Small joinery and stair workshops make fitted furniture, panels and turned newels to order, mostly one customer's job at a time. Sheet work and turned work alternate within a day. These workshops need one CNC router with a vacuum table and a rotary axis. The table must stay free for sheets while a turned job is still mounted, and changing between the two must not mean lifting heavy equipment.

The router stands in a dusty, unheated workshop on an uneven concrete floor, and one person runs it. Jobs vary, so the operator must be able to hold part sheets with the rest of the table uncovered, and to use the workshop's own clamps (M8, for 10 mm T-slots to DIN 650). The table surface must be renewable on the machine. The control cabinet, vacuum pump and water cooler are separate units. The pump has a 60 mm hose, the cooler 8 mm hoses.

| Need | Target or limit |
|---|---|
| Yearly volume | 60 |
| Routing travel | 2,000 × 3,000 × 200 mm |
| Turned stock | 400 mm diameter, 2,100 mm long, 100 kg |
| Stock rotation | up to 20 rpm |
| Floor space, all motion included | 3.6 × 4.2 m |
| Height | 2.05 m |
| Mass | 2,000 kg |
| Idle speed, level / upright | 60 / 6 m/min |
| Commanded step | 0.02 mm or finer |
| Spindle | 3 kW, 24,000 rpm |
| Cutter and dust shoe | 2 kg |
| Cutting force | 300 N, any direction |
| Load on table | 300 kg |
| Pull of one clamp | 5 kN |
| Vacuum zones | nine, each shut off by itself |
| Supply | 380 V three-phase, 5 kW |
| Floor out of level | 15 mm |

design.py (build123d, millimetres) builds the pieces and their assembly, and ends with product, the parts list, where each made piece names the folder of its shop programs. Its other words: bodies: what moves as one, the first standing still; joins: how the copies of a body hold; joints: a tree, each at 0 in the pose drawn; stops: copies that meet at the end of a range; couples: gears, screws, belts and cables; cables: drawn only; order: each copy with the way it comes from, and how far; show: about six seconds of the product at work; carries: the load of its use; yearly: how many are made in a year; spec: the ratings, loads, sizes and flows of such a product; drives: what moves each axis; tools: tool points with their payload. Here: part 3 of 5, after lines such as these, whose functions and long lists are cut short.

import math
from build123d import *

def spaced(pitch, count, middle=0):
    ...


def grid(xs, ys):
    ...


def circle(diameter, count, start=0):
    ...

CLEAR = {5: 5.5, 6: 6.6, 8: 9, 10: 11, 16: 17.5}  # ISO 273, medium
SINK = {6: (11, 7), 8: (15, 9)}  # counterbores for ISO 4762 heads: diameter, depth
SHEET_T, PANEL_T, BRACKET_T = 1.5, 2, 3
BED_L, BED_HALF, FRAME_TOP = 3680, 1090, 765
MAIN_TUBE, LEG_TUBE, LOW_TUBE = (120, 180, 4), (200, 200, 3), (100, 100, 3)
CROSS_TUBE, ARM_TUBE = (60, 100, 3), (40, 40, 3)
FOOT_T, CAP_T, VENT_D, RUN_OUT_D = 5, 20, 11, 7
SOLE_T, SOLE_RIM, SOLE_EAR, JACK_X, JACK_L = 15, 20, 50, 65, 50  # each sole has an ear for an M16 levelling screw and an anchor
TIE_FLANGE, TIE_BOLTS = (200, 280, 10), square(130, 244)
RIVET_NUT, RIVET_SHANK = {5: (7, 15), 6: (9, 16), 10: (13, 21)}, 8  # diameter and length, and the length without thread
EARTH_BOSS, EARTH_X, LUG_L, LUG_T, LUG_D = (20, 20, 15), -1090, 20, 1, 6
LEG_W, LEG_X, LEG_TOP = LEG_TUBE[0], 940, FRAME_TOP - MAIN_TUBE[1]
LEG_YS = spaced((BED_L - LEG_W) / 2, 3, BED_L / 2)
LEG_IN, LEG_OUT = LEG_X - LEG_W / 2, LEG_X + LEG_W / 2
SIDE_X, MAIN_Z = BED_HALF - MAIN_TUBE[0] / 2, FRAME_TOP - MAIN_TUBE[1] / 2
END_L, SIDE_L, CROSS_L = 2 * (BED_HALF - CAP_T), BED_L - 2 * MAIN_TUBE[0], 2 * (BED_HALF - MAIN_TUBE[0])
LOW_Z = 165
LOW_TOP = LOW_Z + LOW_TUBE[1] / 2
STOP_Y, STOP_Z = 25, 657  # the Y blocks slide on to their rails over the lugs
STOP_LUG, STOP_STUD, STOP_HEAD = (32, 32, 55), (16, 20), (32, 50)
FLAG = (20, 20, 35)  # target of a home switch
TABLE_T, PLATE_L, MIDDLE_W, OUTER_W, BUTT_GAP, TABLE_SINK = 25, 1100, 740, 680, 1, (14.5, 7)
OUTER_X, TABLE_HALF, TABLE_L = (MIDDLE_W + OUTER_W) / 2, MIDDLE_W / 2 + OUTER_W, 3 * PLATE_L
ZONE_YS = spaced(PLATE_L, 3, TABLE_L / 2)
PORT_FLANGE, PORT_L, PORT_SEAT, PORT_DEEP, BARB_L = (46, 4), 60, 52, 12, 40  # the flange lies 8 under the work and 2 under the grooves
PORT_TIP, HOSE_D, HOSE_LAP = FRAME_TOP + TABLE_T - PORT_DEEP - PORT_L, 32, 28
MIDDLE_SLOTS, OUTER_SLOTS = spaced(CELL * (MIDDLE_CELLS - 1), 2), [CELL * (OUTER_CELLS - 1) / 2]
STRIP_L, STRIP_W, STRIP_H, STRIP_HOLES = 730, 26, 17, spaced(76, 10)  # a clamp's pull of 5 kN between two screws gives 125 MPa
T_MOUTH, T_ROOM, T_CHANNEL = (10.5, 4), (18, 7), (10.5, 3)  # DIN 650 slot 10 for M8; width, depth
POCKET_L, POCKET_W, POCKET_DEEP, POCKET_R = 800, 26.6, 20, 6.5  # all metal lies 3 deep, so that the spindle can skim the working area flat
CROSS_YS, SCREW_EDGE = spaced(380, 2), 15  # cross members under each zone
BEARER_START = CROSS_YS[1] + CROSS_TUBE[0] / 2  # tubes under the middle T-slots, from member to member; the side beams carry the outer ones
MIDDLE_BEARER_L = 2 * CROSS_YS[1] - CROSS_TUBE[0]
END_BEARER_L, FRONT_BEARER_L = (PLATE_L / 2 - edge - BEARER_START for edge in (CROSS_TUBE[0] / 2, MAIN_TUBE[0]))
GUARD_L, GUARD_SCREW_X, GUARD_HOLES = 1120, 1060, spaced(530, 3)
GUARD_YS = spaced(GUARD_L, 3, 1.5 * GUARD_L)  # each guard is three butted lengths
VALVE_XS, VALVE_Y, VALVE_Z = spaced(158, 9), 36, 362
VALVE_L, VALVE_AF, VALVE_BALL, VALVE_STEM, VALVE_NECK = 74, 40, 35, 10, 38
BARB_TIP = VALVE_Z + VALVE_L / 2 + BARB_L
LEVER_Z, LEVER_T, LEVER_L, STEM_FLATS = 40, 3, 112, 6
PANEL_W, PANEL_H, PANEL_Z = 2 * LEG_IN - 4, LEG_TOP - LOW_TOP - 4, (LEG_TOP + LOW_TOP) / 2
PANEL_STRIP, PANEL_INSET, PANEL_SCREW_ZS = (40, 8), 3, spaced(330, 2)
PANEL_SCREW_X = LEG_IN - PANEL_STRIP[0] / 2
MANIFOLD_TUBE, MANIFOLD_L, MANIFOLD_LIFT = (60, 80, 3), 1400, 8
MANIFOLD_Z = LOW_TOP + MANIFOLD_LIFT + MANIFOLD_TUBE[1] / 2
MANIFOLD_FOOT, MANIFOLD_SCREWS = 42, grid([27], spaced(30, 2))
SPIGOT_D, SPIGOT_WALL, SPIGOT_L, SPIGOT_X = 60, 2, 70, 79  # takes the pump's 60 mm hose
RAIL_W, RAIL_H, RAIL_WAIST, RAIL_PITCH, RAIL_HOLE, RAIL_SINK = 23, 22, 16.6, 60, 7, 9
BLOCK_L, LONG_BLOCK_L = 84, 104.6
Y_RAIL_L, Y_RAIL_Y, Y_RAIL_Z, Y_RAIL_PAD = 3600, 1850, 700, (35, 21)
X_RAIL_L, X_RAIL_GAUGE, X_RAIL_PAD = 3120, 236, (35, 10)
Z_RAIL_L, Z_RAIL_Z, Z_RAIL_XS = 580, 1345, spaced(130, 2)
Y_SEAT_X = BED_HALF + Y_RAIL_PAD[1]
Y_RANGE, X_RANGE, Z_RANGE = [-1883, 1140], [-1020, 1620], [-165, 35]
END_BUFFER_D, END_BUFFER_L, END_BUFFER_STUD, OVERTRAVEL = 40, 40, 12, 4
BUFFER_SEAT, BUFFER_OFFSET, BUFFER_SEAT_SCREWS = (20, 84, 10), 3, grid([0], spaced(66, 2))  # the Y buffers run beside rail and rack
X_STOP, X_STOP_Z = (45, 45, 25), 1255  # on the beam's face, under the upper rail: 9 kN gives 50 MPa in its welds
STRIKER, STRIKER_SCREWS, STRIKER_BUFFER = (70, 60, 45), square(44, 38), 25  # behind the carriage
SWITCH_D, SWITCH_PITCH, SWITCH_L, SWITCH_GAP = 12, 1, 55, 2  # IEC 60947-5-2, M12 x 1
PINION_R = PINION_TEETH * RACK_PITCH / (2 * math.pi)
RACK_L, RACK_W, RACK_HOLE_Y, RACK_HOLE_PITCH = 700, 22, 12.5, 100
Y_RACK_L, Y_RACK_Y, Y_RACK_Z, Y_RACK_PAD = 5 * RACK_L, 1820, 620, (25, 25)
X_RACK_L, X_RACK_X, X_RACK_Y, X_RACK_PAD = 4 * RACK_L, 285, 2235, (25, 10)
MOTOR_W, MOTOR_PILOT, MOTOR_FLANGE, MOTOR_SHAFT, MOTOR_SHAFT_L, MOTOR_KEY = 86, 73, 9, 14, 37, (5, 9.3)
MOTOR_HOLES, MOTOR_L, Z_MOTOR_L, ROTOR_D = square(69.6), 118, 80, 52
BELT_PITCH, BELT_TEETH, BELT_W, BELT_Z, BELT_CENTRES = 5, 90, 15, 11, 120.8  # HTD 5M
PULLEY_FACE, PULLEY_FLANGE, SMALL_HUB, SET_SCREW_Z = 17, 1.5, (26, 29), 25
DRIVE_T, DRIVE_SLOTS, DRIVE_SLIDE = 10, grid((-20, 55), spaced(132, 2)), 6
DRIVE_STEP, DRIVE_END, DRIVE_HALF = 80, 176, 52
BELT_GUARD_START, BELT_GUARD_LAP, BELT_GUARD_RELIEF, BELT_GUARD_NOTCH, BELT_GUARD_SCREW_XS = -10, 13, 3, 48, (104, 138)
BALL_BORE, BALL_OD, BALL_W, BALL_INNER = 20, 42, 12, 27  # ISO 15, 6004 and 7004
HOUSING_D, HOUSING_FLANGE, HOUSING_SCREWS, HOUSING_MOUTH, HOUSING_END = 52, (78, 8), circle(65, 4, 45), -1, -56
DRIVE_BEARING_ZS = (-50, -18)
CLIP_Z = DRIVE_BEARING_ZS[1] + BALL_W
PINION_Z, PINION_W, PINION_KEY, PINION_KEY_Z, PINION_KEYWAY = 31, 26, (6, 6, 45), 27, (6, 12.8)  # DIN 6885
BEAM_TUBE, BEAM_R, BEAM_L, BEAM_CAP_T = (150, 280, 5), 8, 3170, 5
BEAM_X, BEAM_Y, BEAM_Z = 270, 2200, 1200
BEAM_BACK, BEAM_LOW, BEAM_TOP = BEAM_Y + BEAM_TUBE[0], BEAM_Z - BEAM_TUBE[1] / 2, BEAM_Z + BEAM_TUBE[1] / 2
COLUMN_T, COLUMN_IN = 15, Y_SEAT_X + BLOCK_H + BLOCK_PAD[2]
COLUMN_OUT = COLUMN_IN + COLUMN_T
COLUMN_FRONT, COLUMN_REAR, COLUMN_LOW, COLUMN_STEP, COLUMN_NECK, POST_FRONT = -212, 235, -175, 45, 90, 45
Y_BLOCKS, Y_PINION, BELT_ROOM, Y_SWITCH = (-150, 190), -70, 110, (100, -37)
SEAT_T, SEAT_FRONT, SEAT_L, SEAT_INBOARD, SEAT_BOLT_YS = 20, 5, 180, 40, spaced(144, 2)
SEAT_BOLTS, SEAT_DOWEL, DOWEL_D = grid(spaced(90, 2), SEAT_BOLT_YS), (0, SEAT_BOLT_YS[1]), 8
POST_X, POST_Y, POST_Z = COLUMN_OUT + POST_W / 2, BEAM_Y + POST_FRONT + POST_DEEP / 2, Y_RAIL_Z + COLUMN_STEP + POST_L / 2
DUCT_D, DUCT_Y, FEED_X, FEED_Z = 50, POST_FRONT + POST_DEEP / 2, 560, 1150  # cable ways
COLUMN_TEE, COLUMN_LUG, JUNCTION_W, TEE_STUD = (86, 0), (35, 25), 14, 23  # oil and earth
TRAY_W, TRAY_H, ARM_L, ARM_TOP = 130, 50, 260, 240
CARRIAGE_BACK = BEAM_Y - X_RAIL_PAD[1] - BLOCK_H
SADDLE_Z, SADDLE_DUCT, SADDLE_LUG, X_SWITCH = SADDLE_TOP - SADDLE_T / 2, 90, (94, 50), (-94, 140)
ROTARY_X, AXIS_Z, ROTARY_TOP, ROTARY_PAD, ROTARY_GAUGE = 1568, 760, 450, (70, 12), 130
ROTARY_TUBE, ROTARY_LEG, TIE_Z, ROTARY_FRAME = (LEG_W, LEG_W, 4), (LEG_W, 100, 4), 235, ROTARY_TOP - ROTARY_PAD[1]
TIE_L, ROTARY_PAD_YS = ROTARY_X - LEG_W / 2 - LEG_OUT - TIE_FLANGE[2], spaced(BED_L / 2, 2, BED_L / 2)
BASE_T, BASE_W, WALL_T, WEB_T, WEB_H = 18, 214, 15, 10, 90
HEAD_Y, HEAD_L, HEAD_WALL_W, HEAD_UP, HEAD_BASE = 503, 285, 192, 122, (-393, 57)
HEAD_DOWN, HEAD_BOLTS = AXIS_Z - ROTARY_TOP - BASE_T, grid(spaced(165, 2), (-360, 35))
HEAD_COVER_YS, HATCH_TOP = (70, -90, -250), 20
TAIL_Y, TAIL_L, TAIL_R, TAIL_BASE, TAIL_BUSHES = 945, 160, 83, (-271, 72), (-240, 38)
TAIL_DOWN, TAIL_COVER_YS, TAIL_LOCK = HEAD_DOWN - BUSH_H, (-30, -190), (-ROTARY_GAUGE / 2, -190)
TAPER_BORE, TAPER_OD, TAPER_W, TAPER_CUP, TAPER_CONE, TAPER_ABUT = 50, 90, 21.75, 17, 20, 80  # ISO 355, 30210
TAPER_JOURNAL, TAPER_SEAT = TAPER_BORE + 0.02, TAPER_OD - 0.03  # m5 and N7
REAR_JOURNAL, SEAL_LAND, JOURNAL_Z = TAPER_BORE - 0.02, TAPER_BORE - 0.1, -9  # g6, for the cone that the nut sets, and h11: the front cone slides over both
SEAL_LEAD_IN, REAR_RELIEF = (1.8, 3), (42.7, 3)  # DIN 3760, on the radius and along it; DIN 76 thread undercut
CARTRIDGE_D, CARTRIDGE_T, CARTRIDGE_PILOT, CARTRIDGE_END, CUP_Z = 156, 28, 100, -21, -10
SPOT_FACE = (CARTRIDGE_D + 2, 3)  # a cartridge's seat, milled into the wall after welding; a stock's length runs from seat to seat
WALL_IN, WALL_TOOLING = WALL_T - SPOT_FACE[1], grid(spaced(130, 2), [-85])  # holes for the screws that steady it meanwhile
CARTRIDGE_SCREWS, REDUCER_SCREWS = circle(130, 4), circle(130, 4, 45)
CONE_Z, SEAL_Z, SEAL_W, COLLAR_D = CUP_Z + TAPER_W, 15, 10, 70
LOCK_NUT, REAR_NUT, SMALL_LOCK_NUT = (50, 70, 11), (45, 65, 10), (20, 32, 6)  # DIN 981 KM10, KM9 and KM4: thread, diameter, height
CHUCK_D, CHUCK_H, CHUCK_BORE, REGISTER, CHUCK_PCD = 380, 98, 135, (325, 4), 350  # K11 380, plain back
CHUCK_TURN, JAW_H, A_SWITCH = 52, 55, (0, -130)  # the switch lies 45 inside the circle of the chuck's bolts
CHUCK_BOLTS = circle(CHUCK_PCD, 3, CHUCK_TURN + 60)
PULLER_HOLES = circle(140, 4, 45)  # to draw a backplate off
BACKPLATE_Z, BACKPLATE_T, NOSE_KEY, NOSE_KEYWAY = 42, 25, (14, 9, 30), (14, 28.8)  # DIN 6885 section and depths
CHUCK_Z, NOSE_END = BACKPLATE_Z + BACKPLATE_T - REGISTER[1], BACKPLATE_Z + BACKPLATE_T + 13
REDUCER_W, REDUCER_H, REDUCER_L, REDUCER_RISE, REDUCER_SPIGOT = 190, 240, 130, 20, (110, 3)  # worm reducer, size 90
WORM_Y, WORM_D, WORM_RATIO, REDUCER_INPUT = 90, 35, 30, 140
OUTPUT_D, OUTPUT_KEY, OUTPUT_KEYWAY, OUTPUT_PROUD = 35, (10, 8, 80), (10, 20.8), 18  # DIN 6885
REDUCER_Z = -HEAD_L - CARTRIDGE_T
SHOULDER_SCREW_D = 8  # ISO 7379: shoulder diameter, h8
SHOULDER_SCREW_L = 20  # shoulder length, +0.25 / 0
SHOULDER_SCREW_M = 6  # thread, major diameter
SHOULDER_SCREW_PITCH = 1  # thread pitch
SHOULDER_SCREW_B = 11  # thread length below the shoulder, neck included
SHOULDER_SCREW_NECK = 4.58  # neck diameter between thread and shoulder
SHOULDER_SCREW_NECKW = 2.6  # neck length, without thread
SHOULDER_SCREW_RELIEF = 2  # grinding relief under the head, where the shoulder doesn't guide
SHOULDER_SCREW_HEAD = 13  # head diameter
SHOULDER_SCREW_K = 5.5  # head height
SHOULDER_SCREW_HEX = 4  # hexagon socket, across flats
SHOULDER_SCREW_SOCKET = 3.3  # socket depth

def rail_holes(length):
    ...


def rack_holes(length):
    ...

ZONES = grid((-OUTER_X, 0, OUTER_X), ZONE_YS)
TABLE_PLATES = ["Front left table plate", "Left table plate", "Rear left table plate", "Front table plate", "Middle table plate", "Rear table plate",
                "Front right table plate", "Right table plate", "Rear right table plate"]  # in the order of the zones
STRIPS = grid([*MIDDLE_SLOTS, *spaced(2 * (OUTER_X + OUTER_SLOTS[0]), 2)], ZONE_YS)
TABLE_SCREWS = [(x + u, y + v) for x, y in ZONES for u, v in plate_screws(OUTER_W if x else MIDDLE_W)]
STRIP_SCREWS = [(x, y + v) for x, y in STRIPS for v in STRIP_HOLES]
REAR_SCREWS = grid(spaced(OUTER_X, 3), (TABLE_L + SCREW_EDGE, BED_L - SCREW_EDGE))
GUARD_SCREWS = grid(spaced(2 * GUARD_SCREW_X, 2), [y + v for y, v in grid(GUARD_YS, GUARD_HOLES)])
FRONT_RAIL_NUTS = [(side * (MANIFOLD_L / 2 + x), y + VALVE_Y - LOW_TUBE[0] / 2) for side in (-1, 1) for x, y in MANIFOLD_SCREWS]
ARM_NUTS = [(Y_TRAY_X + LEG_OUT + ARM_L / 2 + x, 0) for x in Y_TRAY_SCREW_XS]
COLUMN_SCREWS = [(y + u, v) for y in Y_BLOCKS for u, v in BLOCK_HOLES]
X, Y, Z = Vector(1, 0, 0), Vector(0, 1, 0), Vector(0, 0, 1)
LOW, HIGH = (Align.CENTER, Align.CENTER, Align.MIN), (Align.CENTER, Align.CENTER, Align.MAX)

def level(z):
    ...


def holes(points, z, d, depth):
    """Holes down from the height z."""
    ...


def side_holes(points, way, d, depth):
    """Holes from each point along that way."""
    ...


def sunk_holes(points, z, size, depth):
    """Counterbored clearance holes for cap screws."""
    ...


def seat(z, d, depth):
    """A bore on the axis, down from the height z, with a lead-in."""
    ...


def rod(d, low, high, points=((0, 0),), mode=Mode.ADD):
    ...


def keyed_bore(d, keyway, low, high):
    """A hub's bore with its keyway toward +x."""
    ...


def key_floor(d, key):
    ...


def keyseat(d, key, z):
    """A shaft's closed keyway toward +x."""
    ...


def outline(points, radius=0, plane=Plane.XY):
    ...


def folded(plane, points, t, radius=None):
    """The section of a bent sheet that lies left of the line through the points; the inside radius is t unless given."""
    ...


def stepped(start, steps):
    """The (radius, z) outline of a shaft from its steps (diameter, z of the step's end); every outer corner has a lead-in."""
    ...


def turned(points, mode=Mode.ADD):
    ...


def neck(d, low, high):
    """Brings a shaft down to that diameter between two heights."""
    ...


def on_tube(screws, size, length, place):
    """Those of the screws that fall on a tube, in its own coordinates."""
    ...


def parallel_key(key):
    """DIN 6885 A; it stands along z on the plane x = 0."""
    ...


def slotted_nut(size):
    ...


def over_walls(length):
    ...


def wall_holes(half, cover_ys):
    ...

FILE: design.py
def headstock_wall(points, d):
    with BuildPart() as wall:
        with BuildSketch(level(SPOT_FACE[1])):
            with Locations((0, (HEAD_UP - HEAD_DOWN) / 2)):
                RectangleRounded(HEAD_WALL_W, HEAD_UP + HEAD_DOWN, 3)
        extrude(amount=-WALL_T)
        wall_holes(HEAD_WALL_W / 2, HEAD_COVER_YS)
        holes(points, SPOT_FACE[1], d, WALL_T)
    return wall.part


def make_chuck_wall():
    return headstock_wall([A_SWITCH], SWITCH_D)


def make_reducer_wall():
    return headstock_wall(REDUCER_SCREWS, CLEAR[10])


def arch(radius, down, z=0):
    with BuildSketch(level(z)) as sketch:
        Circle(radius)
        Rectangle(2 * radius, down, align=(Align.CENTER, Align.MAX))
    return sketch.sketch


def make_tailstock_wall():
    with BuildPart() as wall:
        extrude(arch(TAIL_R, TAIL_DOWN, SPOT_FACE[1]), amount=-WALL_T)
        wall_holes(TAIL_R, TAIL_COVER_YS)
    return wall.part


def stock_web(length):
    with BuildPart() as web:
        Box(WEB_T, WEB_H, length - 2 * WALL_IN)
    return web.part


def make_headstock_web():
    return stock_web(HEAD_L)


def make_tailstock_web():
    return stock_web(TAIL_L)


COVER_LIFT = 12  # the stocks' covers clear the welds and screw heads


def cover_holes(half, cover_ys, length):
    for side in (-1, 1):
        side_holes([(side * half, y, z) for y, z in grid(cover_ys, spaced(over_walls(length) - WALL_T, 2))], X * side, CLEAR[5], PANEL_T)


def make_headstock_cover():
    half, low = HEAD_WALL_W / 2, COVER_LIFT - HEAD_DOWN
    with BuildPart() as cover:
        extrude(folded(Plane.XY, [(-half, HATCH_TOP + 1), (-half, HEAD_UP), (half, HEAD_UP), (half, low)], PANEL_T), amount=over_walls(HEAD_L) / 2, both=True)
        cover_holes(half, HEAD_COVER_YS, HEAD_L)
    return cover.part


def make_headstock_hatch():
    half = HEAD_WALL_W / 2
    with BuildPart() as hatch:
        with BuildSketch(Plane.YZ.offset(-half)), Locations((HATCH_TOP, 0)):
            RectangleRounded(HATCH_TOP + HEAD_DOWN - COVER_LIFT, over_walls(HEAD_L), 2, align=(Align.MAX, Align.CENTER))
        extrude(amount=-PANEL_T)
        cover_holes(half, HEAD_COVER_YS, HEAD_L)
    return hatch.part


def make_tailstock_cover():
    with BuildPart() as cover:
        extrude(arch(TAIL_R + PANEL_T, TAIL_DOWN - COVER_LIFT), amount=over_walls(TAIL_L) / 2, both=True)
        extrude(arch(TAIL_R, TAIL_DOWN), amount=over_walls(TAIL_L) / 2, both=True, mode=Mode.SUBTRACT)
        cover_holes(TAIL_R, TAIL_COVER_YS, TAIL_L)
    return cover.part


CARTRIDGE_PROFILE = stepped(CARTRIDGE_END, [(CARTRIDGE_PILOT - 0.06, 0), (CARTRIDGE_D, CARTRIDGE_T)])


def make_bearing_cartridge():
    with BuildPart() as cartridge:
        turned(CARTRIDGE_PROFILE)
        seat(CARTRIDGE_T, *REDUCER_SPIGOT)
        seat(CARTRIDGE_T - REDUCER_SPIGOT[1], TAPER_SEAT, CARTRIDGE_T - REDUCER_SPIGOT[1] - CUP_Z)
        holes([(0, 0)], 0, TAPER_ABUT, -CARTRIDGE_END)  # takes the inner seal
        sunk_holes(CARTRIDGE_SCREWS, CARTRIDGE_T, 8, CARTRIDGE_T)
        holes(REDUCER_SCREWS, CARTRIDGE_T, CLEAR[10], CARTRIDGE_T)
    return cartridge.part


NOSE_D = TAPER_BORE - 0.02
NUT_END, THREAD_ROOT = CONE_Z + REAR_NUT[2] + 2.25, CONE_Z - REAR_RELIEF[1]
NOSE_KEY_Z, OUTPUT_KEY_Z = BACKPLATE_Z + 1 + NOSE_KEY[2] / 2, REDUCER_Z - REDUCER_L / 2


def chuck_shaft_profile(length, start, *output):
    """As turned. The rear thread passes through the seals untouched, and a cone opens their lips."""
    root, r = -length - THREAD_ROOT, TAPER_JOURNAL / 2
    rear = stepped(start, [*output, (REAR_NUT[0], root)])[:-3]
    front = stepped(root, [(TAPER_JOURNAL, CONE_Z), (COLLAR_D, BACKPLATE_Z), (NOSE_D, NOSE_END)])[3:]
    return [*rear, (REAR_NUT[0] / 2, root), (r - SEAL_LEAD_IN[0], root), (r, root + SEAL_LEAD_IN[1]), *front]


HEAD_SHAFT_PROFILE = chuck_shaft_profile(HEAD_L, REDUCER_Z - REDUCER_L - OUTPUT_PROUD, (OUTPUT_D, -HEAD_L - NUT_END))
TAIL_SHAFT_PROFILE = chuck_shaft_profile(TAIL_L, -TAIL_L - NUT_END)


def chuck_shaft(length, profile):
    with BuildPart() as shaft:
        turned(profile)
        neck(REAR_RELIEF[0], -length - CONE_Z, -length - THREAD_ROOT)
        neck(REAR_JOURNAL, -length - THREAD_ROOT, -length - JOURNAL_Z)
        neck(SEAL_LAND, -length - JOURNAL_Z, JOURNAL_Z)
        keyseat(TAPER_BORE, NOSE_KEY, NOSE_KEY_Z)
    return shaft.part


def make_headstock_shaft():
    with BuildPart() as shaft:
        add(chuck_shaft(HEAD_L, HEAD_SHAFT_PROFILE))
        keyseat(OUTPUT_D, OUTPUT_KEY, OUTPUT_KEY_Z)
    return shaft.part


def make_tailstock_shaft():
    return chuck_shaft(TAIL_L, TAIL_SHAFT_PROFILE)


def make_backplate():
    with BuildPart() as plate:
        rod(CHUCK_D, 0, BACKPLATE_T - REGISTER[1])
        rod(REGISTER[0] - 0.1, 0, BACKPLATE_T)
        keyed_bore(TAPER_BORE, NOSE_KEYWAY, 0, BACKPLATE_T)
        holes(CHUCK_BOLTS, BACKPLATE_T, CLEAR[16], BACKPLATE_T)
        holes(PULLER_HOLES, BACKPLATE_T, 8, BACKPLATE_T)
        holes([A_SWITCH], BACKPLATE_T, 16, BACKPLATE_T)  # for the one bolt that the home switch senses
    return plate.part


def make_chuck():
    r = CHUCK_D / 2
    jaw = [(42, -20), (r + 6, -20), (r + 6, 19), (126, 19), (126, 37), (86, 37), (86, JAW_H), (42, JAW_H)]
    with BuildPart() as chuck:
        rod(CHUCK_D, 0, CHUCK_H)
        chamfer(chuck.edges().filter_by(GeomType.CIRCLE), 2)
        holes([(0, 0)], CHUCK_H, CHUCK_BORE, CHUCK_H)
        holes([(0, 0)], REGISTER[1] + 1, REGISTER[0], REGISTER[1] + 1)
        holes(CHUCK_BOLTS, 26, 16, 26)
        for turn in range(CHUCK_TURN, 360, 120):
            extrude(outline([(x, CHUCK_H + z) for x, z in jaw], plane=Plane.XZ.rotated((0, 0, turn))), amount=21, both=True)
            way = X.rotate(Axis.Z, turn + 30)
            side_holes([way * r + Z * 48], -way, 36, 4)  # a scroll pinion, with the square for the key
            with Locations(Plane(way * r + Z * 48, x_dir=Z, z_dir=way)):
                Box(17, 17, 24, align=HIGH, mode=Mode.SUBTRACT)
    return chuck.part


RACEWAY = (37.5, 42.3)


def make_taper_cup():
    with BuildPart() as cup:
        turned([(RACEWAY[0], 0), (TAPER_OD / 2 - 1, 0), (TAPER_OD / 2, 1), (TAPER_OD / 2, TAPER_CUP), (RACEWAY[1], TAPER_CUP)])
    return cup.part


def make_taper_cone():  # with the envelope of its rollers
    low = TAPER_W - TAPER_CONE
    first = RACEWAY[0] + (RACEWAY[1] - RACEWAY[0]) * low / TAPER_CUP
    with BuildPart() as cone:
        turned([(TAPER_BORE / 2, low), (first - 0.08, low), (RACEWAY[1] - 0.08, TAPER_CUP), (34, TAPER_W - 2), (34, TAPER_W),
                (TAPER_BORE / 2 + 1, TAPER_W), (TAPER_BORE / 2, TAPER_W - 1)])
    return cone.part


def lip_seal(shaft, outside, width):
    """DIN 3760 A; its lip points down, to the oil."""
    bore, rim = shaft / 2, outside / 2
    with BuildPart() as seal:
        turned([(rim, 0), (rim, width), (bore + 1.5, width), (bore, 4), (bore, 3), (bore + 2.5, 2), (bore + 3, width - 2), (rim - 2, width - 2), (rim - 2, 0)])
    return seal.part


def make_shaft_seal():
    return lip_seal(COLLAR_D, TAPER_OD, SEAL_W)


def make_inner_seal():
    return lip_seal(SEAL_LAND, *OUTPUT_SEAL)


def make_sealing_cap():
    rim = TAPER_OD / 2
    with BuildPart() as cap:
        turned([(0, 0), (rim - 2, 0), (rim - 2, 2 - SEAL_W), (rim, 2 - SEAL_W), (rim, 2), (0, 2)])
    return cap.part


def make_lock_nut():
    return slotted_nut(LOCK_NUT)


def make_rear_lock_nut():
    return slotted_nut(REAR_NUT)


def make_nose_key():
    """Square-ended: it fills the straight part of its seat."""
    width, height, seat_length = NOSE_KEY
    with BuildPart() as key:
        Box(height, width, seat_length - width, align=(Align.MIN, Align.CENTER, Align.CENTER))
    return key.part


def make_output_key():
    return parallel_key(OUTPUT_KEY)


WHEEL_HUB, WHEEL_D, OUTPUT_SEAL = 50, 2 * WORM_Y - WORM_D - 1, (80, 8)
INPUT_FACE = Plane((REDUCER_INPUT, WORM_Y, REDUCER_L / 2), x_dir=Z, z_dir=-X)


def make_reducer_case():
    """z runs along the output from the mounting face; the worm lies above it, its motor toward +x."""
    with BuildPart() as case:
        with BuildSketch(level(REDUCER_L / 2)):  # the frame of feet
            with Locations((0, REDUCER_RISE)):
                RectangleRounded(REDUCER_W, REDUCER_H, 6)
        extrude(amount=REDUCER_L / 2 - 8, both=True)
        with BuildSketch(level(8), level(REDUCER_L - 8)):  # cast recesses beside the worm's barrel
            with Locations((0, REDUCER_RISE)):
                RectangleRounded(REDUCER_W - 22, REDUCER_H - 26, 14)
            with Locations(*grid(spaced(116, 2), [WORM_Y])):
                Rectangle(8, 90, mode=Mode.SUBTRACT)  # ribs
        extrude(amount=16, both=True, mode=Mode.SUBTRACT)
        with Locations((0, WORM_Y, REDUCER_L / 2)):
            Cylinder(47, REDUCER_W - 4, rotation=(0, 90, 0))
            with Locations((0, 14, 0)):
                Box(92, 24, REDUCER_L - 26)  # the pad of the rating plate
        rod(164, 5, REDUCER_L - 5)  # wheel covers, with the ears of their screws
        rod(20, 5, REDUCER_L - 5, circle(164, 8, 22.5))
        rod(13, REDUCER_L - 5, REDUCER_L, circle(167, 8, 22.5))  # the screws' heads
        with BuildSketch(level(REDUCER_L)), Locations(*circle(167, 8, 22.5)):
            RegularPolygon(3, 6, major_radius=False)
        extrude(amount=-4, mode=Mode.SUBTRACT)
        rod(148, 0, REDUCER_L)
        rod(REDUCER_SPIGOT[0] - 0.05, 0.5 - REDUCER_SPIGOT[1], REDUCER_L + REDUCER_SPIGOT[1])
        holes(REDUCER_SCREWS + CARTRIDGE_SCREWS, REDUCER_L, 10, 20)
        holes(REDUCER_SCREWS, 20, 10, 20)
        with Locations((REDUCER_W / 2 + 14, WORM_Y - 30, REDUCER_L / 2)):  # input flange and motor adapter
            Box(28, 160, 104)
        holes([(REDUCER_W / 2 + 16, WORM_Y - 90)], REDUCER_L / 2 + 52, 8, 12)
        with Locations((REDUCER_INPUT - 22, WORM_Y + 50, REDUCER_L / 2)):  # the adapter's lid
            Box(36, 6, 76)
        with Locations(INPUT_FACE):
            Box(100, 100, REDUCER_INPUT - REDUCER_W / 2, align=LOW)
        side_holes([INPUT_FACE.origin], -X, MOTOR_PILOT + 0.1, 3)
        side_holes([INPUT_FACE.origin], -X, 26.1, REDUCER_INPUT + 82)
        side_holes([(50.2, WORM_Y, REDUCER_L / 2)], -X, WORM_D + 2, 100.4)
        side_holes([INPUT_FACE.from_local_coords(p) for p in MOTOR_HOLES], -X, 6, 14)
        side_holes([(-REDUCER_W / 2, WORM_Y, REDUCER_L / 2)], X, 62, 4)  # the worm's end cap
        with BuildSketch(Plane.YZ.offset(-REDUCER_W / 2)):  # cooling grooves
            with Locations(*grid([-22], spaced(18, 5, REDUCER_L / 2))):
                SlotOverall(124, 10)
        extrude(amount=6, mode=Mode.SUBTRACT)
        rod(WHEEL_HUB + 0.1, -5, REDUCER_L + 5, mode=Mode.SUBTRACT)
        rod(WHEEL_D + 4, REDUCER_L / 2 - 20.2, REDUCER_L / 2 + 20.2, mode=Mode.SUBTRACT)
        holes([(0, 0)], REDUCER_L + REDUCER_SPIGOT[1], OUTPUT_SEAL[0], OUTPUT_SEAL[1] + 1)
    return case.part


def make_reducer_seal():
    return lip_seal(WHEEL_HUB, *OUTPUT_SEAL)


def make_worm_wheel():
    with BuildPart() as wheel:
        turned(stepped(-2, [(WHEEL_HUB, REDUCER_L / 2 - 20), (WHEEL_D, REDUCER_L / 2 + 20), (WHEEL_HUB, REDUCER_L + 5)]))
        keyed_bore(OUTPUT_D, OUTPUT_KEYWAY, -2, REDUCER_L + 5)
    return wheel.part


def make_worm():
    """z runs in from the motor's flange."""
    with BuildPart() as worm:
        turned(stepped(5, [(26, REDUCER_INPUT - 50), (WORM_D, REDUCER_INPUT + 50), (26, REDUCER_INPUT + 80)]))
        keyed_bore(MOTOR_SHAFT, MOTOR_KEY, 0, MOTOR_SHAFT_L + 3)
    return worm.part


LOCK_STUD = 50


def make_clamping_lever():
    """The stud's brass tip lies on z = 0."""
    with BuildPart() as lever:
        turned(stepped(0, [(7, 3), (10, LOCK_STUD), (22, LOCK_STUD + 32)]))
        extrude(outline([(0, LOCK_STUD + 16), (80, LOCK_STUD + 40), (80, LOCK_STUD + 50), (0, LOCK_STUD + 30)], 3, Plane.XZ), amount=7, both=True)
    return lever.part


# ---------------------------------------------------------------- screws and nuts
CAP_HEAD = {5: (8.5, 4), 6: (10, 5), 8: (13, 6), 10: (16, 8), 16: (24, 14)}  # ISO 4762: head, key
BUTTON_HEAD = {5: (9.5, 2.75, 3), 6: (10.5, 3.3, 4)}  # ISO 7380: head, height, key
HEX_HEAD = {10: (16, 6.4), 16: (24, 10)}  # ISO 4017: across flats, height


def hex_socket(z, key, depth):
    with BuildSketch(level(z)) as socket:
        RegularPolygon(key / 2, 6, major_radius=False)
    extrude(socket.sketch, amount=-depth, mode=Mode.SUBTRACT)


def make_cap_screw(d, length):
    with BuildPart() as screw:
        rod(d, -length, 0)
        rod(CAP_HEAD[d][0], 0, d)
        hex_socket(d, CAP_HEAD[d][1], 0.55 * d)
    return screw.part


def make_button_screw(d, length):
    head, height, key = BUTTON_HEAD[d]
    with BuildPart() as screw:
        turned([(0, -length), (d / 2, -length), (d / 2, 0), (head / 2, 0), (0.45 * head, 0.45 * height), (0.25 * head, height), (0, height)])
        hex_socket(height, key, 0.6 * height)
    return screw.part


def make_hex_bolt(d, length):
    flats, height = HEX_HEAD[d]
    with BuildPart() as bolt:
        with BuildSketch():
            RegularPolygon(flats / 2, 6, major_radius=False)
        extrude(amount=height)
        rod(d, -length, 0)
    return bolt.part


def make_shoulder_screw():
    down = (Align.CENTER, Align.CENTER, Align.MAX)
    with BuildPart() as screw:
        with Locations((0, 0, SHOULDER_SCREW_L + SHOULDER_SCREW_K)):
            Cylinder(SHOULDER_SCREW_HEAD / 2, SHOULDER_SCREW_K, align=down)
        chamfer(screw.edges().group_by(Axis.Z)[-1], 0.04 * SHOULDER_SCREW_HEAD)
        with BuildSketch(Plane.XY.offset(SHOULDER_SCREW_L + SHOULDER_SCREW_K)):
            RegularPolygon(SHOULDER_SCREW_HEX / 2, 6, major_radius=False)
        extrude(amount=-SHOULDER_SCREW_SOCKET, mode=Mode.SUBTRACT)
        with Locations((0, 0, SHOULDER_SCREW_L)):
            Cylinder(0.47 * SHOULDER_SCREW_D, SHOULDER_SCREW_RELIEF, align=down)
        with Locations((0, 0, SHOULDER_SCREW_L - SHOULDER_SCREW_RELIEF)):
            Cylinder(SHOULDER_SCREW_D / 2, SHOULDER_SCREW_L - SHOULDER_SCREW_RELIEF, align=down)  # the ground shoulder
        chamfer(screw.edges().group_by(Axis.Z)[0], 0.03 * SHOULDER_SCREW_D)
        Cylinder(SHOULDER_SCREW_NECK / 2, SHOULDER_SCREW_NECKW, align=down)
        with Locations((0, 0, -SHOULDER_SCREW_NECKW)):
            Cylinder(SHOULDER_SCREW_M / 2, SHOULDER_SCREW_B - SHOULDER_SCREW_NECKW, align=down)  # the thread, at its major diameter
        chamfer(screw.edges().group_by(Axis.Z)[0], 0.6 * SHOULDER_SCREW_PITCH)
    return screw.part


def make_flange_screw(d, length):
    with BuildPart() as screw:
        with Locations((0, 0, 0.6)):
            add(make_button_screw(d, length + 0.6))
        rod(13.6, 0, 1.2)
    return screw.part


def make_rivet_nut(d):
    """Knurled and flush; the bulge that setting raises behind the wall is left off"""
    with BuildPart() as nut:
        rod(RIVET_NUT[d][0], -RIVET_NUT[d][1], 0)
        holes([(0, 0)], 0, d, RIVET_NUT[d][1])
        holes([(0, 0)], 0, d + 0.6, RIVET_SHANK)
    return nut.part

def make_set_screw():
    with BuildPart() as screw:
        rod(4, -6, 0)
        hex_socket(0, 2, 2)
    return screw.part


def hex_nut(d, flats, height):
    with BuildPart() as nut:
        with BuildSketch():
            RegularPolygon(flats / 2, 6, major_radius=False)
            Circle(d / 2, mode=Mode.SUBTRACT)
        extrude(amount=height)
    return nut.part


def make_nut(d):
    return hex_nut(d, *{6: (10, 5.2), 16: (24, 14.8)}[d])  # ISO 4032


# ---------------------------------------------------------------- places, joins and order
PLACES, BODIES, JOINS, ORDER, JOINTS, COUPLES, RIVETS, JACKS = {}, {"bed": []}, [], [], [], [], [], []
FLIP = Rot(180, 0, 0)


def at(x, y, z, up=Z, along=X):
    """A place: where the piece's origin lies, and which ways its z and x point."""
    return Plane((x, y, z), x_dir=along, z_dir=up).location


def up_of(place):
    return Plane(place).z_dir


def listed(vector):
    return [round(v, 4) + 0.0 for v in vector]


def put(piece, body, *places):
    first = len(PLACES.setdefault(piece, []))
    PLACES[piece] += places
    names = [f"{piece}-{first + k + 1}" for k in range(len(places))]
    BODIES.setdefault(body, []).extend(names)
    return names


def fit(names, way, travel=60):
    ORDER.append({"put": names, "from": listed(way), "travel": travel})
    return names


def lay(piece, body, *places, way=None, travel=60):
    """Puts copies on in one step; they come along their own z unless a way is given."""
    return fit(put(piece, body, *places), up_of(places[0]) if way is None else way, travel)


def screw(piece, body, place, points, z):
    return lay(piece, body, *[place * Pos(x, y, z) for x, y in points], travel=int(piece.rpartition("x")[2]) + 12)


def join(kind, names, *others):
    JOINS.extend([a, b, kind] for a in names for group in others for b in group)
    return names


def weld(piece, body, place, *others, way=None, travel=60):
    return join("weld", lay(piece, body, place, way=way, travel=travel), *others)  # MAG fillets


def aside(name, first, way, travel):
    """The steps from the first one on are built on the bench, and then put on as one."""
    ORDER[first:] = [{"group": name, "steps": ORDER[first:]}]
    fit([f"@{name}"], way, travel)


def joint(name, kind, on, moves, place, **more):
    JOINTS.append({"name": name, "type": kind, "on": on, "moves": moves, "at": listed(place.position), "axis": listed(up_of(place)), **more})


def rivet(tube, size, place, d, points):
    """Sets rivet nuts in a tube's top wall."""
    if points:
        RIVETS.append(join("crimp", put(f"Rivet nut M{d}", "bed", *[place * Pos(x, y, size[1] / 2) for x, y in points]), tube))


def weld_top_tube(piece, size, length, place, *others, travel=60):
    tube = weld(piece, "bed", place, *others, travel=travel)
    for d, screws in ((6, TABLE_SCREWS + REAR_SCREWS), (5, STRIP_SCREWS + GUARD_SCREWS)):
        rivet(tube, size, place, d, on_tube(screws, size, length, place))
    return tube


def weld_pads(piece, body, place, run, length, tube):
    for x in spaced(length, round(run / length)):
        weld(piece, body, place * Pos(x, 0), tube)


def stop_place(side, end):
    return at(side * BED_HALF, BED_L / 2 + end * (BED_L / 2 - STOP_Y), STOP_Z, X * side, Y)


def lay_sole(piece, size, x, y):
    """Its ear lies behind the leg, but ahead of a rear one."""
    place = Pos(x, y) * Rot(0, 0, 180 * (y > BED_L / 2))
    JACKS.append(place * Pos(JACK_X, (size[1] + SOLE_EAR) / 2))
    return lay(piece, "bed", place)


def weld_members(front_beam, sides):
    """The cross members under each zone, and the T-slots' bearers between them."""
    ahead = front_beam
    for zone in ZONE_YS:
        near, far, behind = (weld_top_tube(piece, CROSS_TUBE, CROSS_L, Pos(0, zone + y, FRAME_TOP - CROSS_TUBE[1] / 2), *sides, travel=120)
                             for piece, y in (*grid(["Cross member"], CROSS_YS), ("Joint member", PLATE_L / 2)))
        first = ("Front bearer", FRONT_BEARER_L) if ahead is front_beam else ("End bearer", END_BEARER_L)
        bearers = [(*first, -1, ahead, near), ("Middle bearer", MIDDLE_BEARER_L, 0, near, far), ("End bearer", END_BEARER_L, 1, far, behind)]
        for x, (piece, length, end, *members) in grid(MIDDLE_SLOTS, bearers):
            place = at(x, zone + end * (BEARER_START + length / 2), FRAME_TOP - ARM_TUBE[1] / 2, Z, Y * (end or 1))
            weld_top_tube(piece, ARM_TUBE, length, place, *members)
        ahead = behind


def weld_bed():
    legs, tops, ends, sides = {}, {}, {}, {}
    for side, y in grid((-1, 1), LEG_YS):
        foot = lay_sole("Sole", LEG_TUBE, side * LEG_X, y)
        legs[side, y] = weld("Leg" if side < 0 else "Tie leg", "bed", Pos(side * LEG_X, y, SOLE_T), foot)
        tops[side, y] = weld("Leg plate", "bed", Pos(side * LEG_X, y, LEG_TOP - FOOT_T), legs[side, y])
    for piece, y, leg_y in zip(("Front rail", "Low rail", "Low rail"), spaced((BED_L - LOW_TUBE[0]) / 2, 3, BED_L / 2), LEG_YS):
        rail = weld(piece, "bed", Pos(0, y, LOW_Z), legs[-1, leg_y], legs[1, leg_y], travel=500)
        if piece == "Front rail":
            rivet(rail, LOW_TUBE, Pos(0, y, LOW_Z), 5, FRONT_RAIL_NUTS)
    for side, (a, b) in grid((-1, 1), (LEG_YS[:2], LEG_YS[1:])):
        weld("Side rail", "bed", at(side * LEG_X, (a + b) / 2, LOW_Z, Z, Y), legs[side, a], legs[side, b], travel=500)
    for end, leg_y in ((1, LEG_YS[0]), (-1, LEG_YS[2])):
        y = BED_L / 2 - end * (BED_L - MAIN_TUBE[0]) / 2
        ends[end] = weld_top_tube("End beam", MAIN_TUBE, END_L, at(0, y, MAIN_Z, Z, X * end), tops[-1, leg_y], tops[1, leg_y])
        for side in (-1, 1):
            cap = weld("Beam cap", "bed", at(side * (BED_HALF - CAP_T / 2) - end * CAP_T / 2, y, MAIN_Z, X * end, Y * end), ends[end], way=X * side)
            weld("Stop lug", "bed", stop_place(side, -end), cap)
    for side, piece in ((-1, "Left side beam"), (1, "Right side beam")):
        place = at(side * SIDE_X, BED_L / 2, MAIN_Z, Z, Y)
        sides[side] = weld_top_tube(piece, MAIN_TUBE, SIDE_L, place, *ends.values(), *[tops[side, y] for y in LEG_YS], travel=200)
        for end, limit in zip((-1, 1), Y_RANGE):
            flag = at(side * BED_HALF, BEAM_Y + Y_SWITCH[0] + limit + end * FLAG[0] / 2, Y_RAIL_Z + Y_SWITCH[1], X * side, Y)
            weld("Home flag", "bed", flag, sides[side])
        weld_pads("Y rail pad", "bed", at(side * BED_HALF, Y_RAIL_Y, Y_RAIL_Z, X * side, Y * -side), Y_RAIL_L, Y_RAIL_L / 2, sides[side])
        weld_pads("Y rack pad", "bed", at(side * BED_HALF, Y_RACK_Y, Y_RACK_Z + RACK_HOLE_Y, X * side, Y * side), Y_RACK_L, RACK_L, sides[side])
        weld("Panel strip", "bed", at(side * PANEL_SCREW_X, PANEL_T + PANEL_STRIP[1] + PANEL_INSET, PANEL_Z, -Y, Z), legs[side, LEG_YS[0]])
    weld_members(ends[1], sides.values())
    for y in LEG_YS[1:]:
        place = Pos(-LEG_OUT - ARM_L / 2, y, ARM_TOP - ARM_TUBE[1] / 2)
        arm = weld("Tray arm", "bed", place, legs[-1, y], way=-X)
        rivet(arm, ARM_TUBE, place, 5, ARM_NUTS)
        if y == LEG_YS[1]:
            weld("Earth boss", "bed", Pos(EARTH_X, y, ARM_TOP), arm)
    fit([nut for nuts in RIVETS for nut in nuts], Z, 25)  # after painting
    for y in LEG_YS:
        join("crimp", lay("Rivet nut M10", "bed", *[at(LEG_OUT, y + u, TIE_Z + v, X, Y) for u, v in TIE_BOLTS], travel=30), legs[1, y])


def fit_rotary_bed():
    """A weldment of its own, bolted to the right legs."""
    first, posts, ties, flanges = len(ORDER), [], [], [at(LEG_OUT, y, TIE_Z, X, Y) for y in LEG_YS]
    for piece, y, place in zip(("Rotary leg", "Rotary prop", "Rotary leg"), spaced((BED_L - ROTARY_LEG[1]) / 2, 3, BED_L / 2), flanges):
        foot = lay_sole("Rotary sole", ROTARY_LEG, ROTARY_X, y)
        posts.append(weld(piece, "bed", Pos(ROTARY_X, y, SOLE_T), foot))
        if piece == "Rotary leg":
            weld("Rotary leg plate", "bed", Pos(ROTARY_X, y, ROTARY_FRAME - FOOT_T), posts[-1])
        ties.append(weld("Tie", "bed", Pos(ROTARY_X - (LEG_W + TIE_L) / 2, place.position.Y, TIE_Z), posts[-1], way=-X))
        weld("Tie flange", "bed", place, ties[-1], way=-X)
    beam = weld("Rotary beam", "bed", at(ROTARY_X, BED_L / 2, ROTARY_FRAME - LEG_W / 2, Z, Y), *posts, *ties, travel=220)
    for x, (piece, y) in grid(spaced(ROTARY_GAUGE, 2, ROTARY_X), list(zip(("Rotary pad", "Rear rotary pad"), ROTARY_PAD_YS))):
        weld(piece, "bed", at(x, y, ROTARY_FRAME, Z, Y), beam)
    aside("rotary bed", first, X, 60)
    for place in flanges:
        screw("Hex bolt M10x30", "bed", place, TIE_BOLTS, TIE_FLANGE[2])


def fit_jacks():
    """Levelling screws with their lock nuts, drawn wound back; on site they lift each leg by up to 20, on a steel pad."""
    lay("Nut M16", "bed", *[place * Pos(0, 0, SOLE_T) for place in JACKS], travel=20)
    lay(f"Hex bolt M16x{JACK_L}", "bed", *[place * Pos(0, 0, JACK_L) for place in JACKS], travel=40)


def fit_valves():
    first = len(ORDER)
    manifold = lay("Manifold", "bed", Pos(0, VALVE_Y, MANIFOLD_Z))
    feet = [at(side * MANIFOLD_L / 2, VALVE_Y, LOW_TOP, Z, X * side) for side in (-1, 1)]
    for place in feet:
        weld("Manifold end", "bed", place, manifold, way=Plane(place).x_dir)
    weld("Pump spigot", "bed", at(SPIGOT_X, VALVE_Y + MANIFOLD_TUBE[0] / 2, MANIFOLD_Z, Y), manifold)
    join("weld", lay("Weld nipple", "bed", *[Pos(x, VALVE_Y, MANIFOLD_Z + MANIFOLD_TUBE[1] / 2) for x in VALVE_XS]), manifold)
    aside("manifold", first, -Y, 160)
    for place in feet:
        screw("Button screw M5x16", "bed", place, MANIFOLD_SCREWS, BRACKET_T)
    stems = {f"valve {k + 1}": at(x, VALVE_Y, VALVE_Z, -Y, -X) for k, x in enumerate(VALVE_XS)}
    for name, stem in stems.items():
        unit = fit(put("Valve body", "bed", stem * Rot(0, 0, -90)) + put("Valve ball", name, stem), Z, 30)
        joint(name, "hinge", "bed", name, stem, range=[0, 90], holds_by=unit)  # its PTFE seats grip the ball, and its own lugs end the turn; neither is drawn
    lay("Hose barb", "bed", *[Pos(x, VALVE_Y, VALVE_Z + VALVE_L / 2) for x in VALVE_XS], travel=30)
    lay("Hose clip", "bed", *[Pos(x, VALVE_Y, BARB_TIP - HOSE_LAP / 2) for x in VALVE_XS], travel=30)
    panel = at(0, PANEL_T + PANEL_INSET, PANEL_Z, -Y)
    sheet = lay("Valve panel", "bed", panel)
    screw("Button screw M5x10", "bed", panel, grid(spaced(2 * PANEL_SCREW_X, 2), PANEL_SCREW_ZS), PANEL_T)
    join("glue", lay("Legend disc", "bed", *[at(x, PANEL_INSET, VALVE_Z, -Y) for x in VALVE_XS]), sheet)  # self-adhesive
    for name, stem in stems.items():
        lay("Valve lever", name, stem * Pos(0, 0, LEVER_Z), travel=20)
        lay("Nut M6", name, stem * Pos(0, 0, LEVER_Z + LEVER_T), travel=20)


def fit_table():
    for piece, (x, y) in zip(TABLE_PLATES, ZONES):
        lay(piece, "bed", Pos(x, y, FRAME_TOP) * Rot(0, 0, 180 * (x < 0)))
    table = Pos(0, 0, FRAME_TOP)
    screw("Flange screw M6x35", "bed", table, TABLE_SCREWS, TABLE_T - TABLE_SINK[1])  # to 1.5 N m only: 11 MPa on the PVC
    lay("Vacuum port", "bed", *[table * Pos(x, y, TABLE_T - PORT_DEEP) for x, y in ZONES], travel=80)
    lay("Hose clip", "bed", *[Pos(x, y, PORT_TIP + HOSE_LAP / 2) for x, y in ZONES], way=-Z, travel=30)
    lay("T-slot strip", "bed", *[at(x, y, FRAME_TOP + TABLE_T - POCKET_DEEP, Z, Y) for x, y in STRIPS])
    screw("Button screw M5x25", "bed", table, STRIP_SCREWS, TABLE_T - POCKET_DEEP + STRIP_H - T_MOUTH[1] - T_ROOM[1] - T_CHANNEL[1])
    for y in GUARD_YS:
        lay("Rail guard", "bed", *[at(side * GUARD_SCREW_X, y, FRAME_TOP, Z, X * side) for side in (-1, 1)])
    screw("Button screw M5x16", "bed", table, GUARD_SCREWS, SHEET_T)
    lay("Rear cover", "bed", table * Pos(0, TABLE_L))
    screw("Button screw M6x16", "bed", table, REAR_SCREWS, PANEL_T)


def fit_rail(piece, body, place, length, screws):
    lay(piece, body, place)
    screw(screws, body, place, grid(rail_holes(length), [0]), RAIL_H - RAIL_SINK)


def fit_racks(body, place, length):
    """Butts lengths of rack; gives each one's name and middle."""
    places = [place * Pos(x, 0) for x in spaced(RACK_L, length // RACK_L)]
    racks = {lay("Rack", body, each, way=-Plane(each).y_dir, travel=25)[0]: each.position for each in places}
    screw("Cap screw M6x22", body, place, grid(rack_holes(length), [RACK_HOLE_Y]), RACK_W - SINK[6][1])
    return racks


def fit_switch(body, place, nut_at, way=None):
    lay("Home switch", body, place, way=way, travel=SWITCH_L + 5)
    lay("Switch nut", body, place * Pos(0, 0, nut_at), travel=SWITCH_L - nut_at + 2)


def fit_bearing(fixed, turning, place, way, travel):
    return fit(put("Bearing outer ring", fixed, place) + put("Bearing inner ring", turning, place), way, travel)


def fit_belt_unit(name, axis, way, body, place, racks, socket):
    """The motor is turned by the angle socket, so that its lead leaves to the rear. Gives its stator and rotor."""
    pinion, motor, out, first = f"{name} pinion", f"{name} motor", up_of(place), len(ORDER)
    lay("Drive plate", body, place)
    housing = lay("Bearing housing", body, place, way=-out)
    screw("Cap screw M5x16", body, place * FLIP, HOUSING_SCREWS, DRIVE_T + HOUSING_FLANGE[1])
    second = len(ORDER)
    shaft = lay("Pinion shaft", pinion, place)
    for z, side in zip(DRIVE_BEARING_ZS, (-1, 1)):
        outer, inner = fit_bearing(body, pinion, place * Pos(0, 0, z), out * side, 90)
        join("press", [inner], shaft)
        join("press", [outer], housing)
    aside(f"{name} shaft", second, out, 70)
    lay("Circlip", body, place * Pos(0, 0, CLIP_Z), travel=80)
    lay("Pinion key", pinion, place * Pos(key_floor(BALL_BORE, PINION_KEY), 0, PINION_KEY_Z), way=Plane(place).x_dir, travel=12)
    mount = place * Pos(BELT_CENTRES, 0, -DRIVE_T)
    stepper = fit(put("Stepper stator", body, mount * Rot(0, 0, socket)) + put("Stepper rotor", motor, mount), -out)
    screw("Cap screw M6x30", body, mount * FLIP, MOTOR_HOLES, MOTOR_FLANGE)
    lay("Washer M6", body, *[mount * Pos(x, y, DRIVE_T) for x, y in MOTOR_HOLES], travel=15)
    lay("Nut M6", body, *[mount * Pos(x, y, DRIVE_T + 1.6) for x, y in MOTOR_HOLES], travel=15)
    large = lay("Large pulley", pinion, place, travel=80)
    small = lay("Small pulley", motor, place * Pos(BELT_CENTRES, 0))
    lay("Set screw", motor, place * at(BELT_CENTRES, SMALL_HUB[0] / 2, SET_SCREW_Z, Y), travel=12)
    belt = lay("Timing belt", body, place * Pos(0, 0, BELT_Z))
    gear = lay("Pinion", pinion, place * Pos(0, 0, PINION_Z))
    lay("End washer", pinion, place * Pos(0, 0, PINION_Z + PINION_W))
    screw("Button screw M6x12", pinion, place, [(0, 0)], PINION_Z + PINION_W + 1.5)
    lay("Belt guard", body, place)
    for side in (-1, 1):
        screw("Button screw M5x10", body, place * at(0, side * DRIVE_HALF, -DRIVE_T / 2, Y * side), grid(BELT_GUARD_SCREW_XS, [0]), SHEET_T)
    aside(f"{name} belt unit", first, -out, 120)
    lay("Washer M8", body, *[place * FLIP * Pos(x, y, DRIVE_T) for x, y in DRIVE_SLOTS])
    screw("Cap screw M8x25", body, place * FLIP, DRIVE_SLOTS, DRIVE_T + 1.6)
    joint(pinion, "hinge", body, pinion, place)
    joint(motor, "hinge", body, motor, mount)
    rack = min(racks, key=lambda each: (racks[each] - place.position).length)
    COUPLES.append({"follows": pinion, "drive": axis, "ratio": round(math.degrees(Plane(place).y_dir.dot(way) / PINION_R), 6),
                    "between": [*gear, rack], "unit": True})
    COUPLES.append({"follows": motor, "drive": pinion, "between": small + large, "belt": belt[0]})
    return stepper


def column_place(x):
    return at(x, BEAM_Y, Y_RAIL_Z, X, Y)


def seat_place(side, z):
    return at(side * POST_X, POST_Y, z, Z, X * side)


def fit_column(side):
    """Gives that side's racks."""
    out = X * side
    fit_rail("Y rail", "bed", at(side * Y_SEAT_X, Y_RAIL_Y, Y_RAIL_Z, out, Y), Y_RAIL_L, "Cap screw M6x25")
    racks = fit_racks("bed", at(side * (BED_HALF + Y_RACK_PAD[1]), Y_RACK_Y, Y_RACK_Z, out, Y * side), Y_RACK_L)
    for y in Y_BLOCKS:
        lay("Y block", "gantry", at(side * Y_SEAT_X, BEAM_Y + y, Y_RAIL_Z, out, Y), way=Y, travel=BED_L + BLOCK_L - BEAM_Y - y)
    first = len(ORDER)
    plate = lay("Column plate", "gantry", column_place(min(side * COLUMN_IN, side * COLUMN_OUT)))
    post = weld("Column post", "gantry", at(side * POST_X, POST_Y, POST_Z, Z * side, out), plate, way=out)
    weld("Column top", "gantry", seat_place(side, BEAM_LOW - 2 * SEAT_T), post)
    for y in Y_BLOCKS:
        weld("Block pad", "gantry", at(side * COLUMN_IN, BEAM_Y + y, Y_RAIL_Z, -out, Y), plate)
    lay("Oil tee", "gantry", at(side * COLUMN_IN, BEAM_Y + COLUMN_TEE[0], Y_RAIL_Z, -out, Y))
    aside(f"{'left' if side < 0 else 'right'} column", first, out, 60)
    screw("Cap screw M6x25", "gantry", at(side * COLUMN_IN, BEAM_Y, Y_RAIL_Z, out, Y), COLUMN_SCREWS, COLUMN_T)
    for edge, end in ((COLUMN_FRONT, -1), (COLUMN_REAR, 1)):
        buffer_seat = at(side * (COLUMN_IN + COLUMN_T / 2), BEAM_Y + edge, STOP_Z, Y * end, -out)
        lay("Buffer seat", "gantry", buffer_seat)
        screw("Cap screw M6x25", "gantry", buffer_seat, BUFFER_SEAT_SCREWS, BUFFER_SEAT[2])
        lay("Y buffer", "gantry", buffer_seat * Pos(BUFFER_OFFSET, 0, BUFFER_SEAT[2]))
        lay("Stop pin", "bed", stop_place(side, end) * Pos(0, 0, STOP_LUG[2]))
    return racks


def fit_beam():
    """The beam turns on one dowel in the left column. It is squared, and the right column finds its rail, before the screws are tightened. Gives its racks."""
    join("press", lay("Dowel", "gantry", seat_place(-1, BEAM_LOW - SEAT_T - 18) * Pos(*SEAT_DOWEL)), ["Column top-1"])
    first, middle = len(ORDER), BEAM_Y + BEAM_TUBE[0] / 2
    beam = lay("Gantry beam", "gantry", Pos(BEAM_X, middle, BEAM_Z))
    for side in (-1, 1):
        weld("Gantry cap", "gantry", at(BEAM_X + side * BEAM_L / 2, middle, BEAM_Z, X * side, Y), beam)
        weld("Beam foot", "gantry", seat_place(side, BEAM_LOW - SEAT_T), beam, way=-Z)
        weld_pads("X rail pad", "gantry", at(BEAM_X, BEAM_Y, BEAM_Z + side * X_RAIL_GAUGE / 2, -Y, X * -side), X_RAIL_L, X_RAIL_L / 2, beam)
    weld_pads("X rack pad", "gantry", at(X_RACK_X, X_RACK_Y - RACK_HOLE_Y, BEAM_TOP, Z, -X), X_RACK_L, RACK_L, beam)
    for end, limit in zip((-1, 1), X_RANGE):
        weld("Home flag", "gantry", at(X_SWITCH[0] + limit, CARRIAGE_BACK + X_SWITCH[1], BEAM_TOP + FLAG[0] / 2, X * end, Y), beam, way=Z)
        face = limit + end * (STRIKER[0] / 2 + END_BUFFER_L + OVERTRAVEL)
        weld("X stop", "gantry", at(face, BEAM_Y - X_STOP[0] / 2, X_STOP_Z, X * end, Y), beam, way=-Y)
    lay("Grommet", "gantry", at(FEED_X, BEAM_BACK - BEAM_TUBE[2] / 2, FEED_Z, Y), travel=20)
    lay("Grommet", "gantry", *[at(x, BEAM_Y + DUCT_Y, BEAM_LOW + BEAM_TUBE[2] / 2, -Z) for x in (-POST_X, POST_X)], travel=40)
    aside("beam", first, Z, 60)
    for side in (-1, 1):
        under = seat_place(side, BEAM_LOW - 2 * SEAT_T) * FLIP
        lay("Washer M10", "gantry", *[under * Pos(x, y) for x, y in SEAT_BOLTS], travel=20)
        screw("Cap screw M10x40", "gantry", under, SEAT_BOLTS, 2)
    for z in spaced(X_RAIL_GAUGE, 2, BEAM_Z):
        rail = at(BEAM_X, BEAM_Y - X_RAIL_PAD[1], z, -Y)
        fit_rail("X rail", "gantry", rail, X_RAIL_L, "Cap screw M6x22")
        for x in Z_RAIL_XS[::-1]:
            lay("X block", "carriage", rail * Pos(x - BEAM_X, 0), way=-X, travel=x - BEAM_X + BEAM_L / 2 + BLOCK_L)
    return fit_racks("gantry", at(X_RACK_X, X_RACK_Y, BEAM_TOP + X_RACK_PAD[1], Z, -X), X_RACK_L)
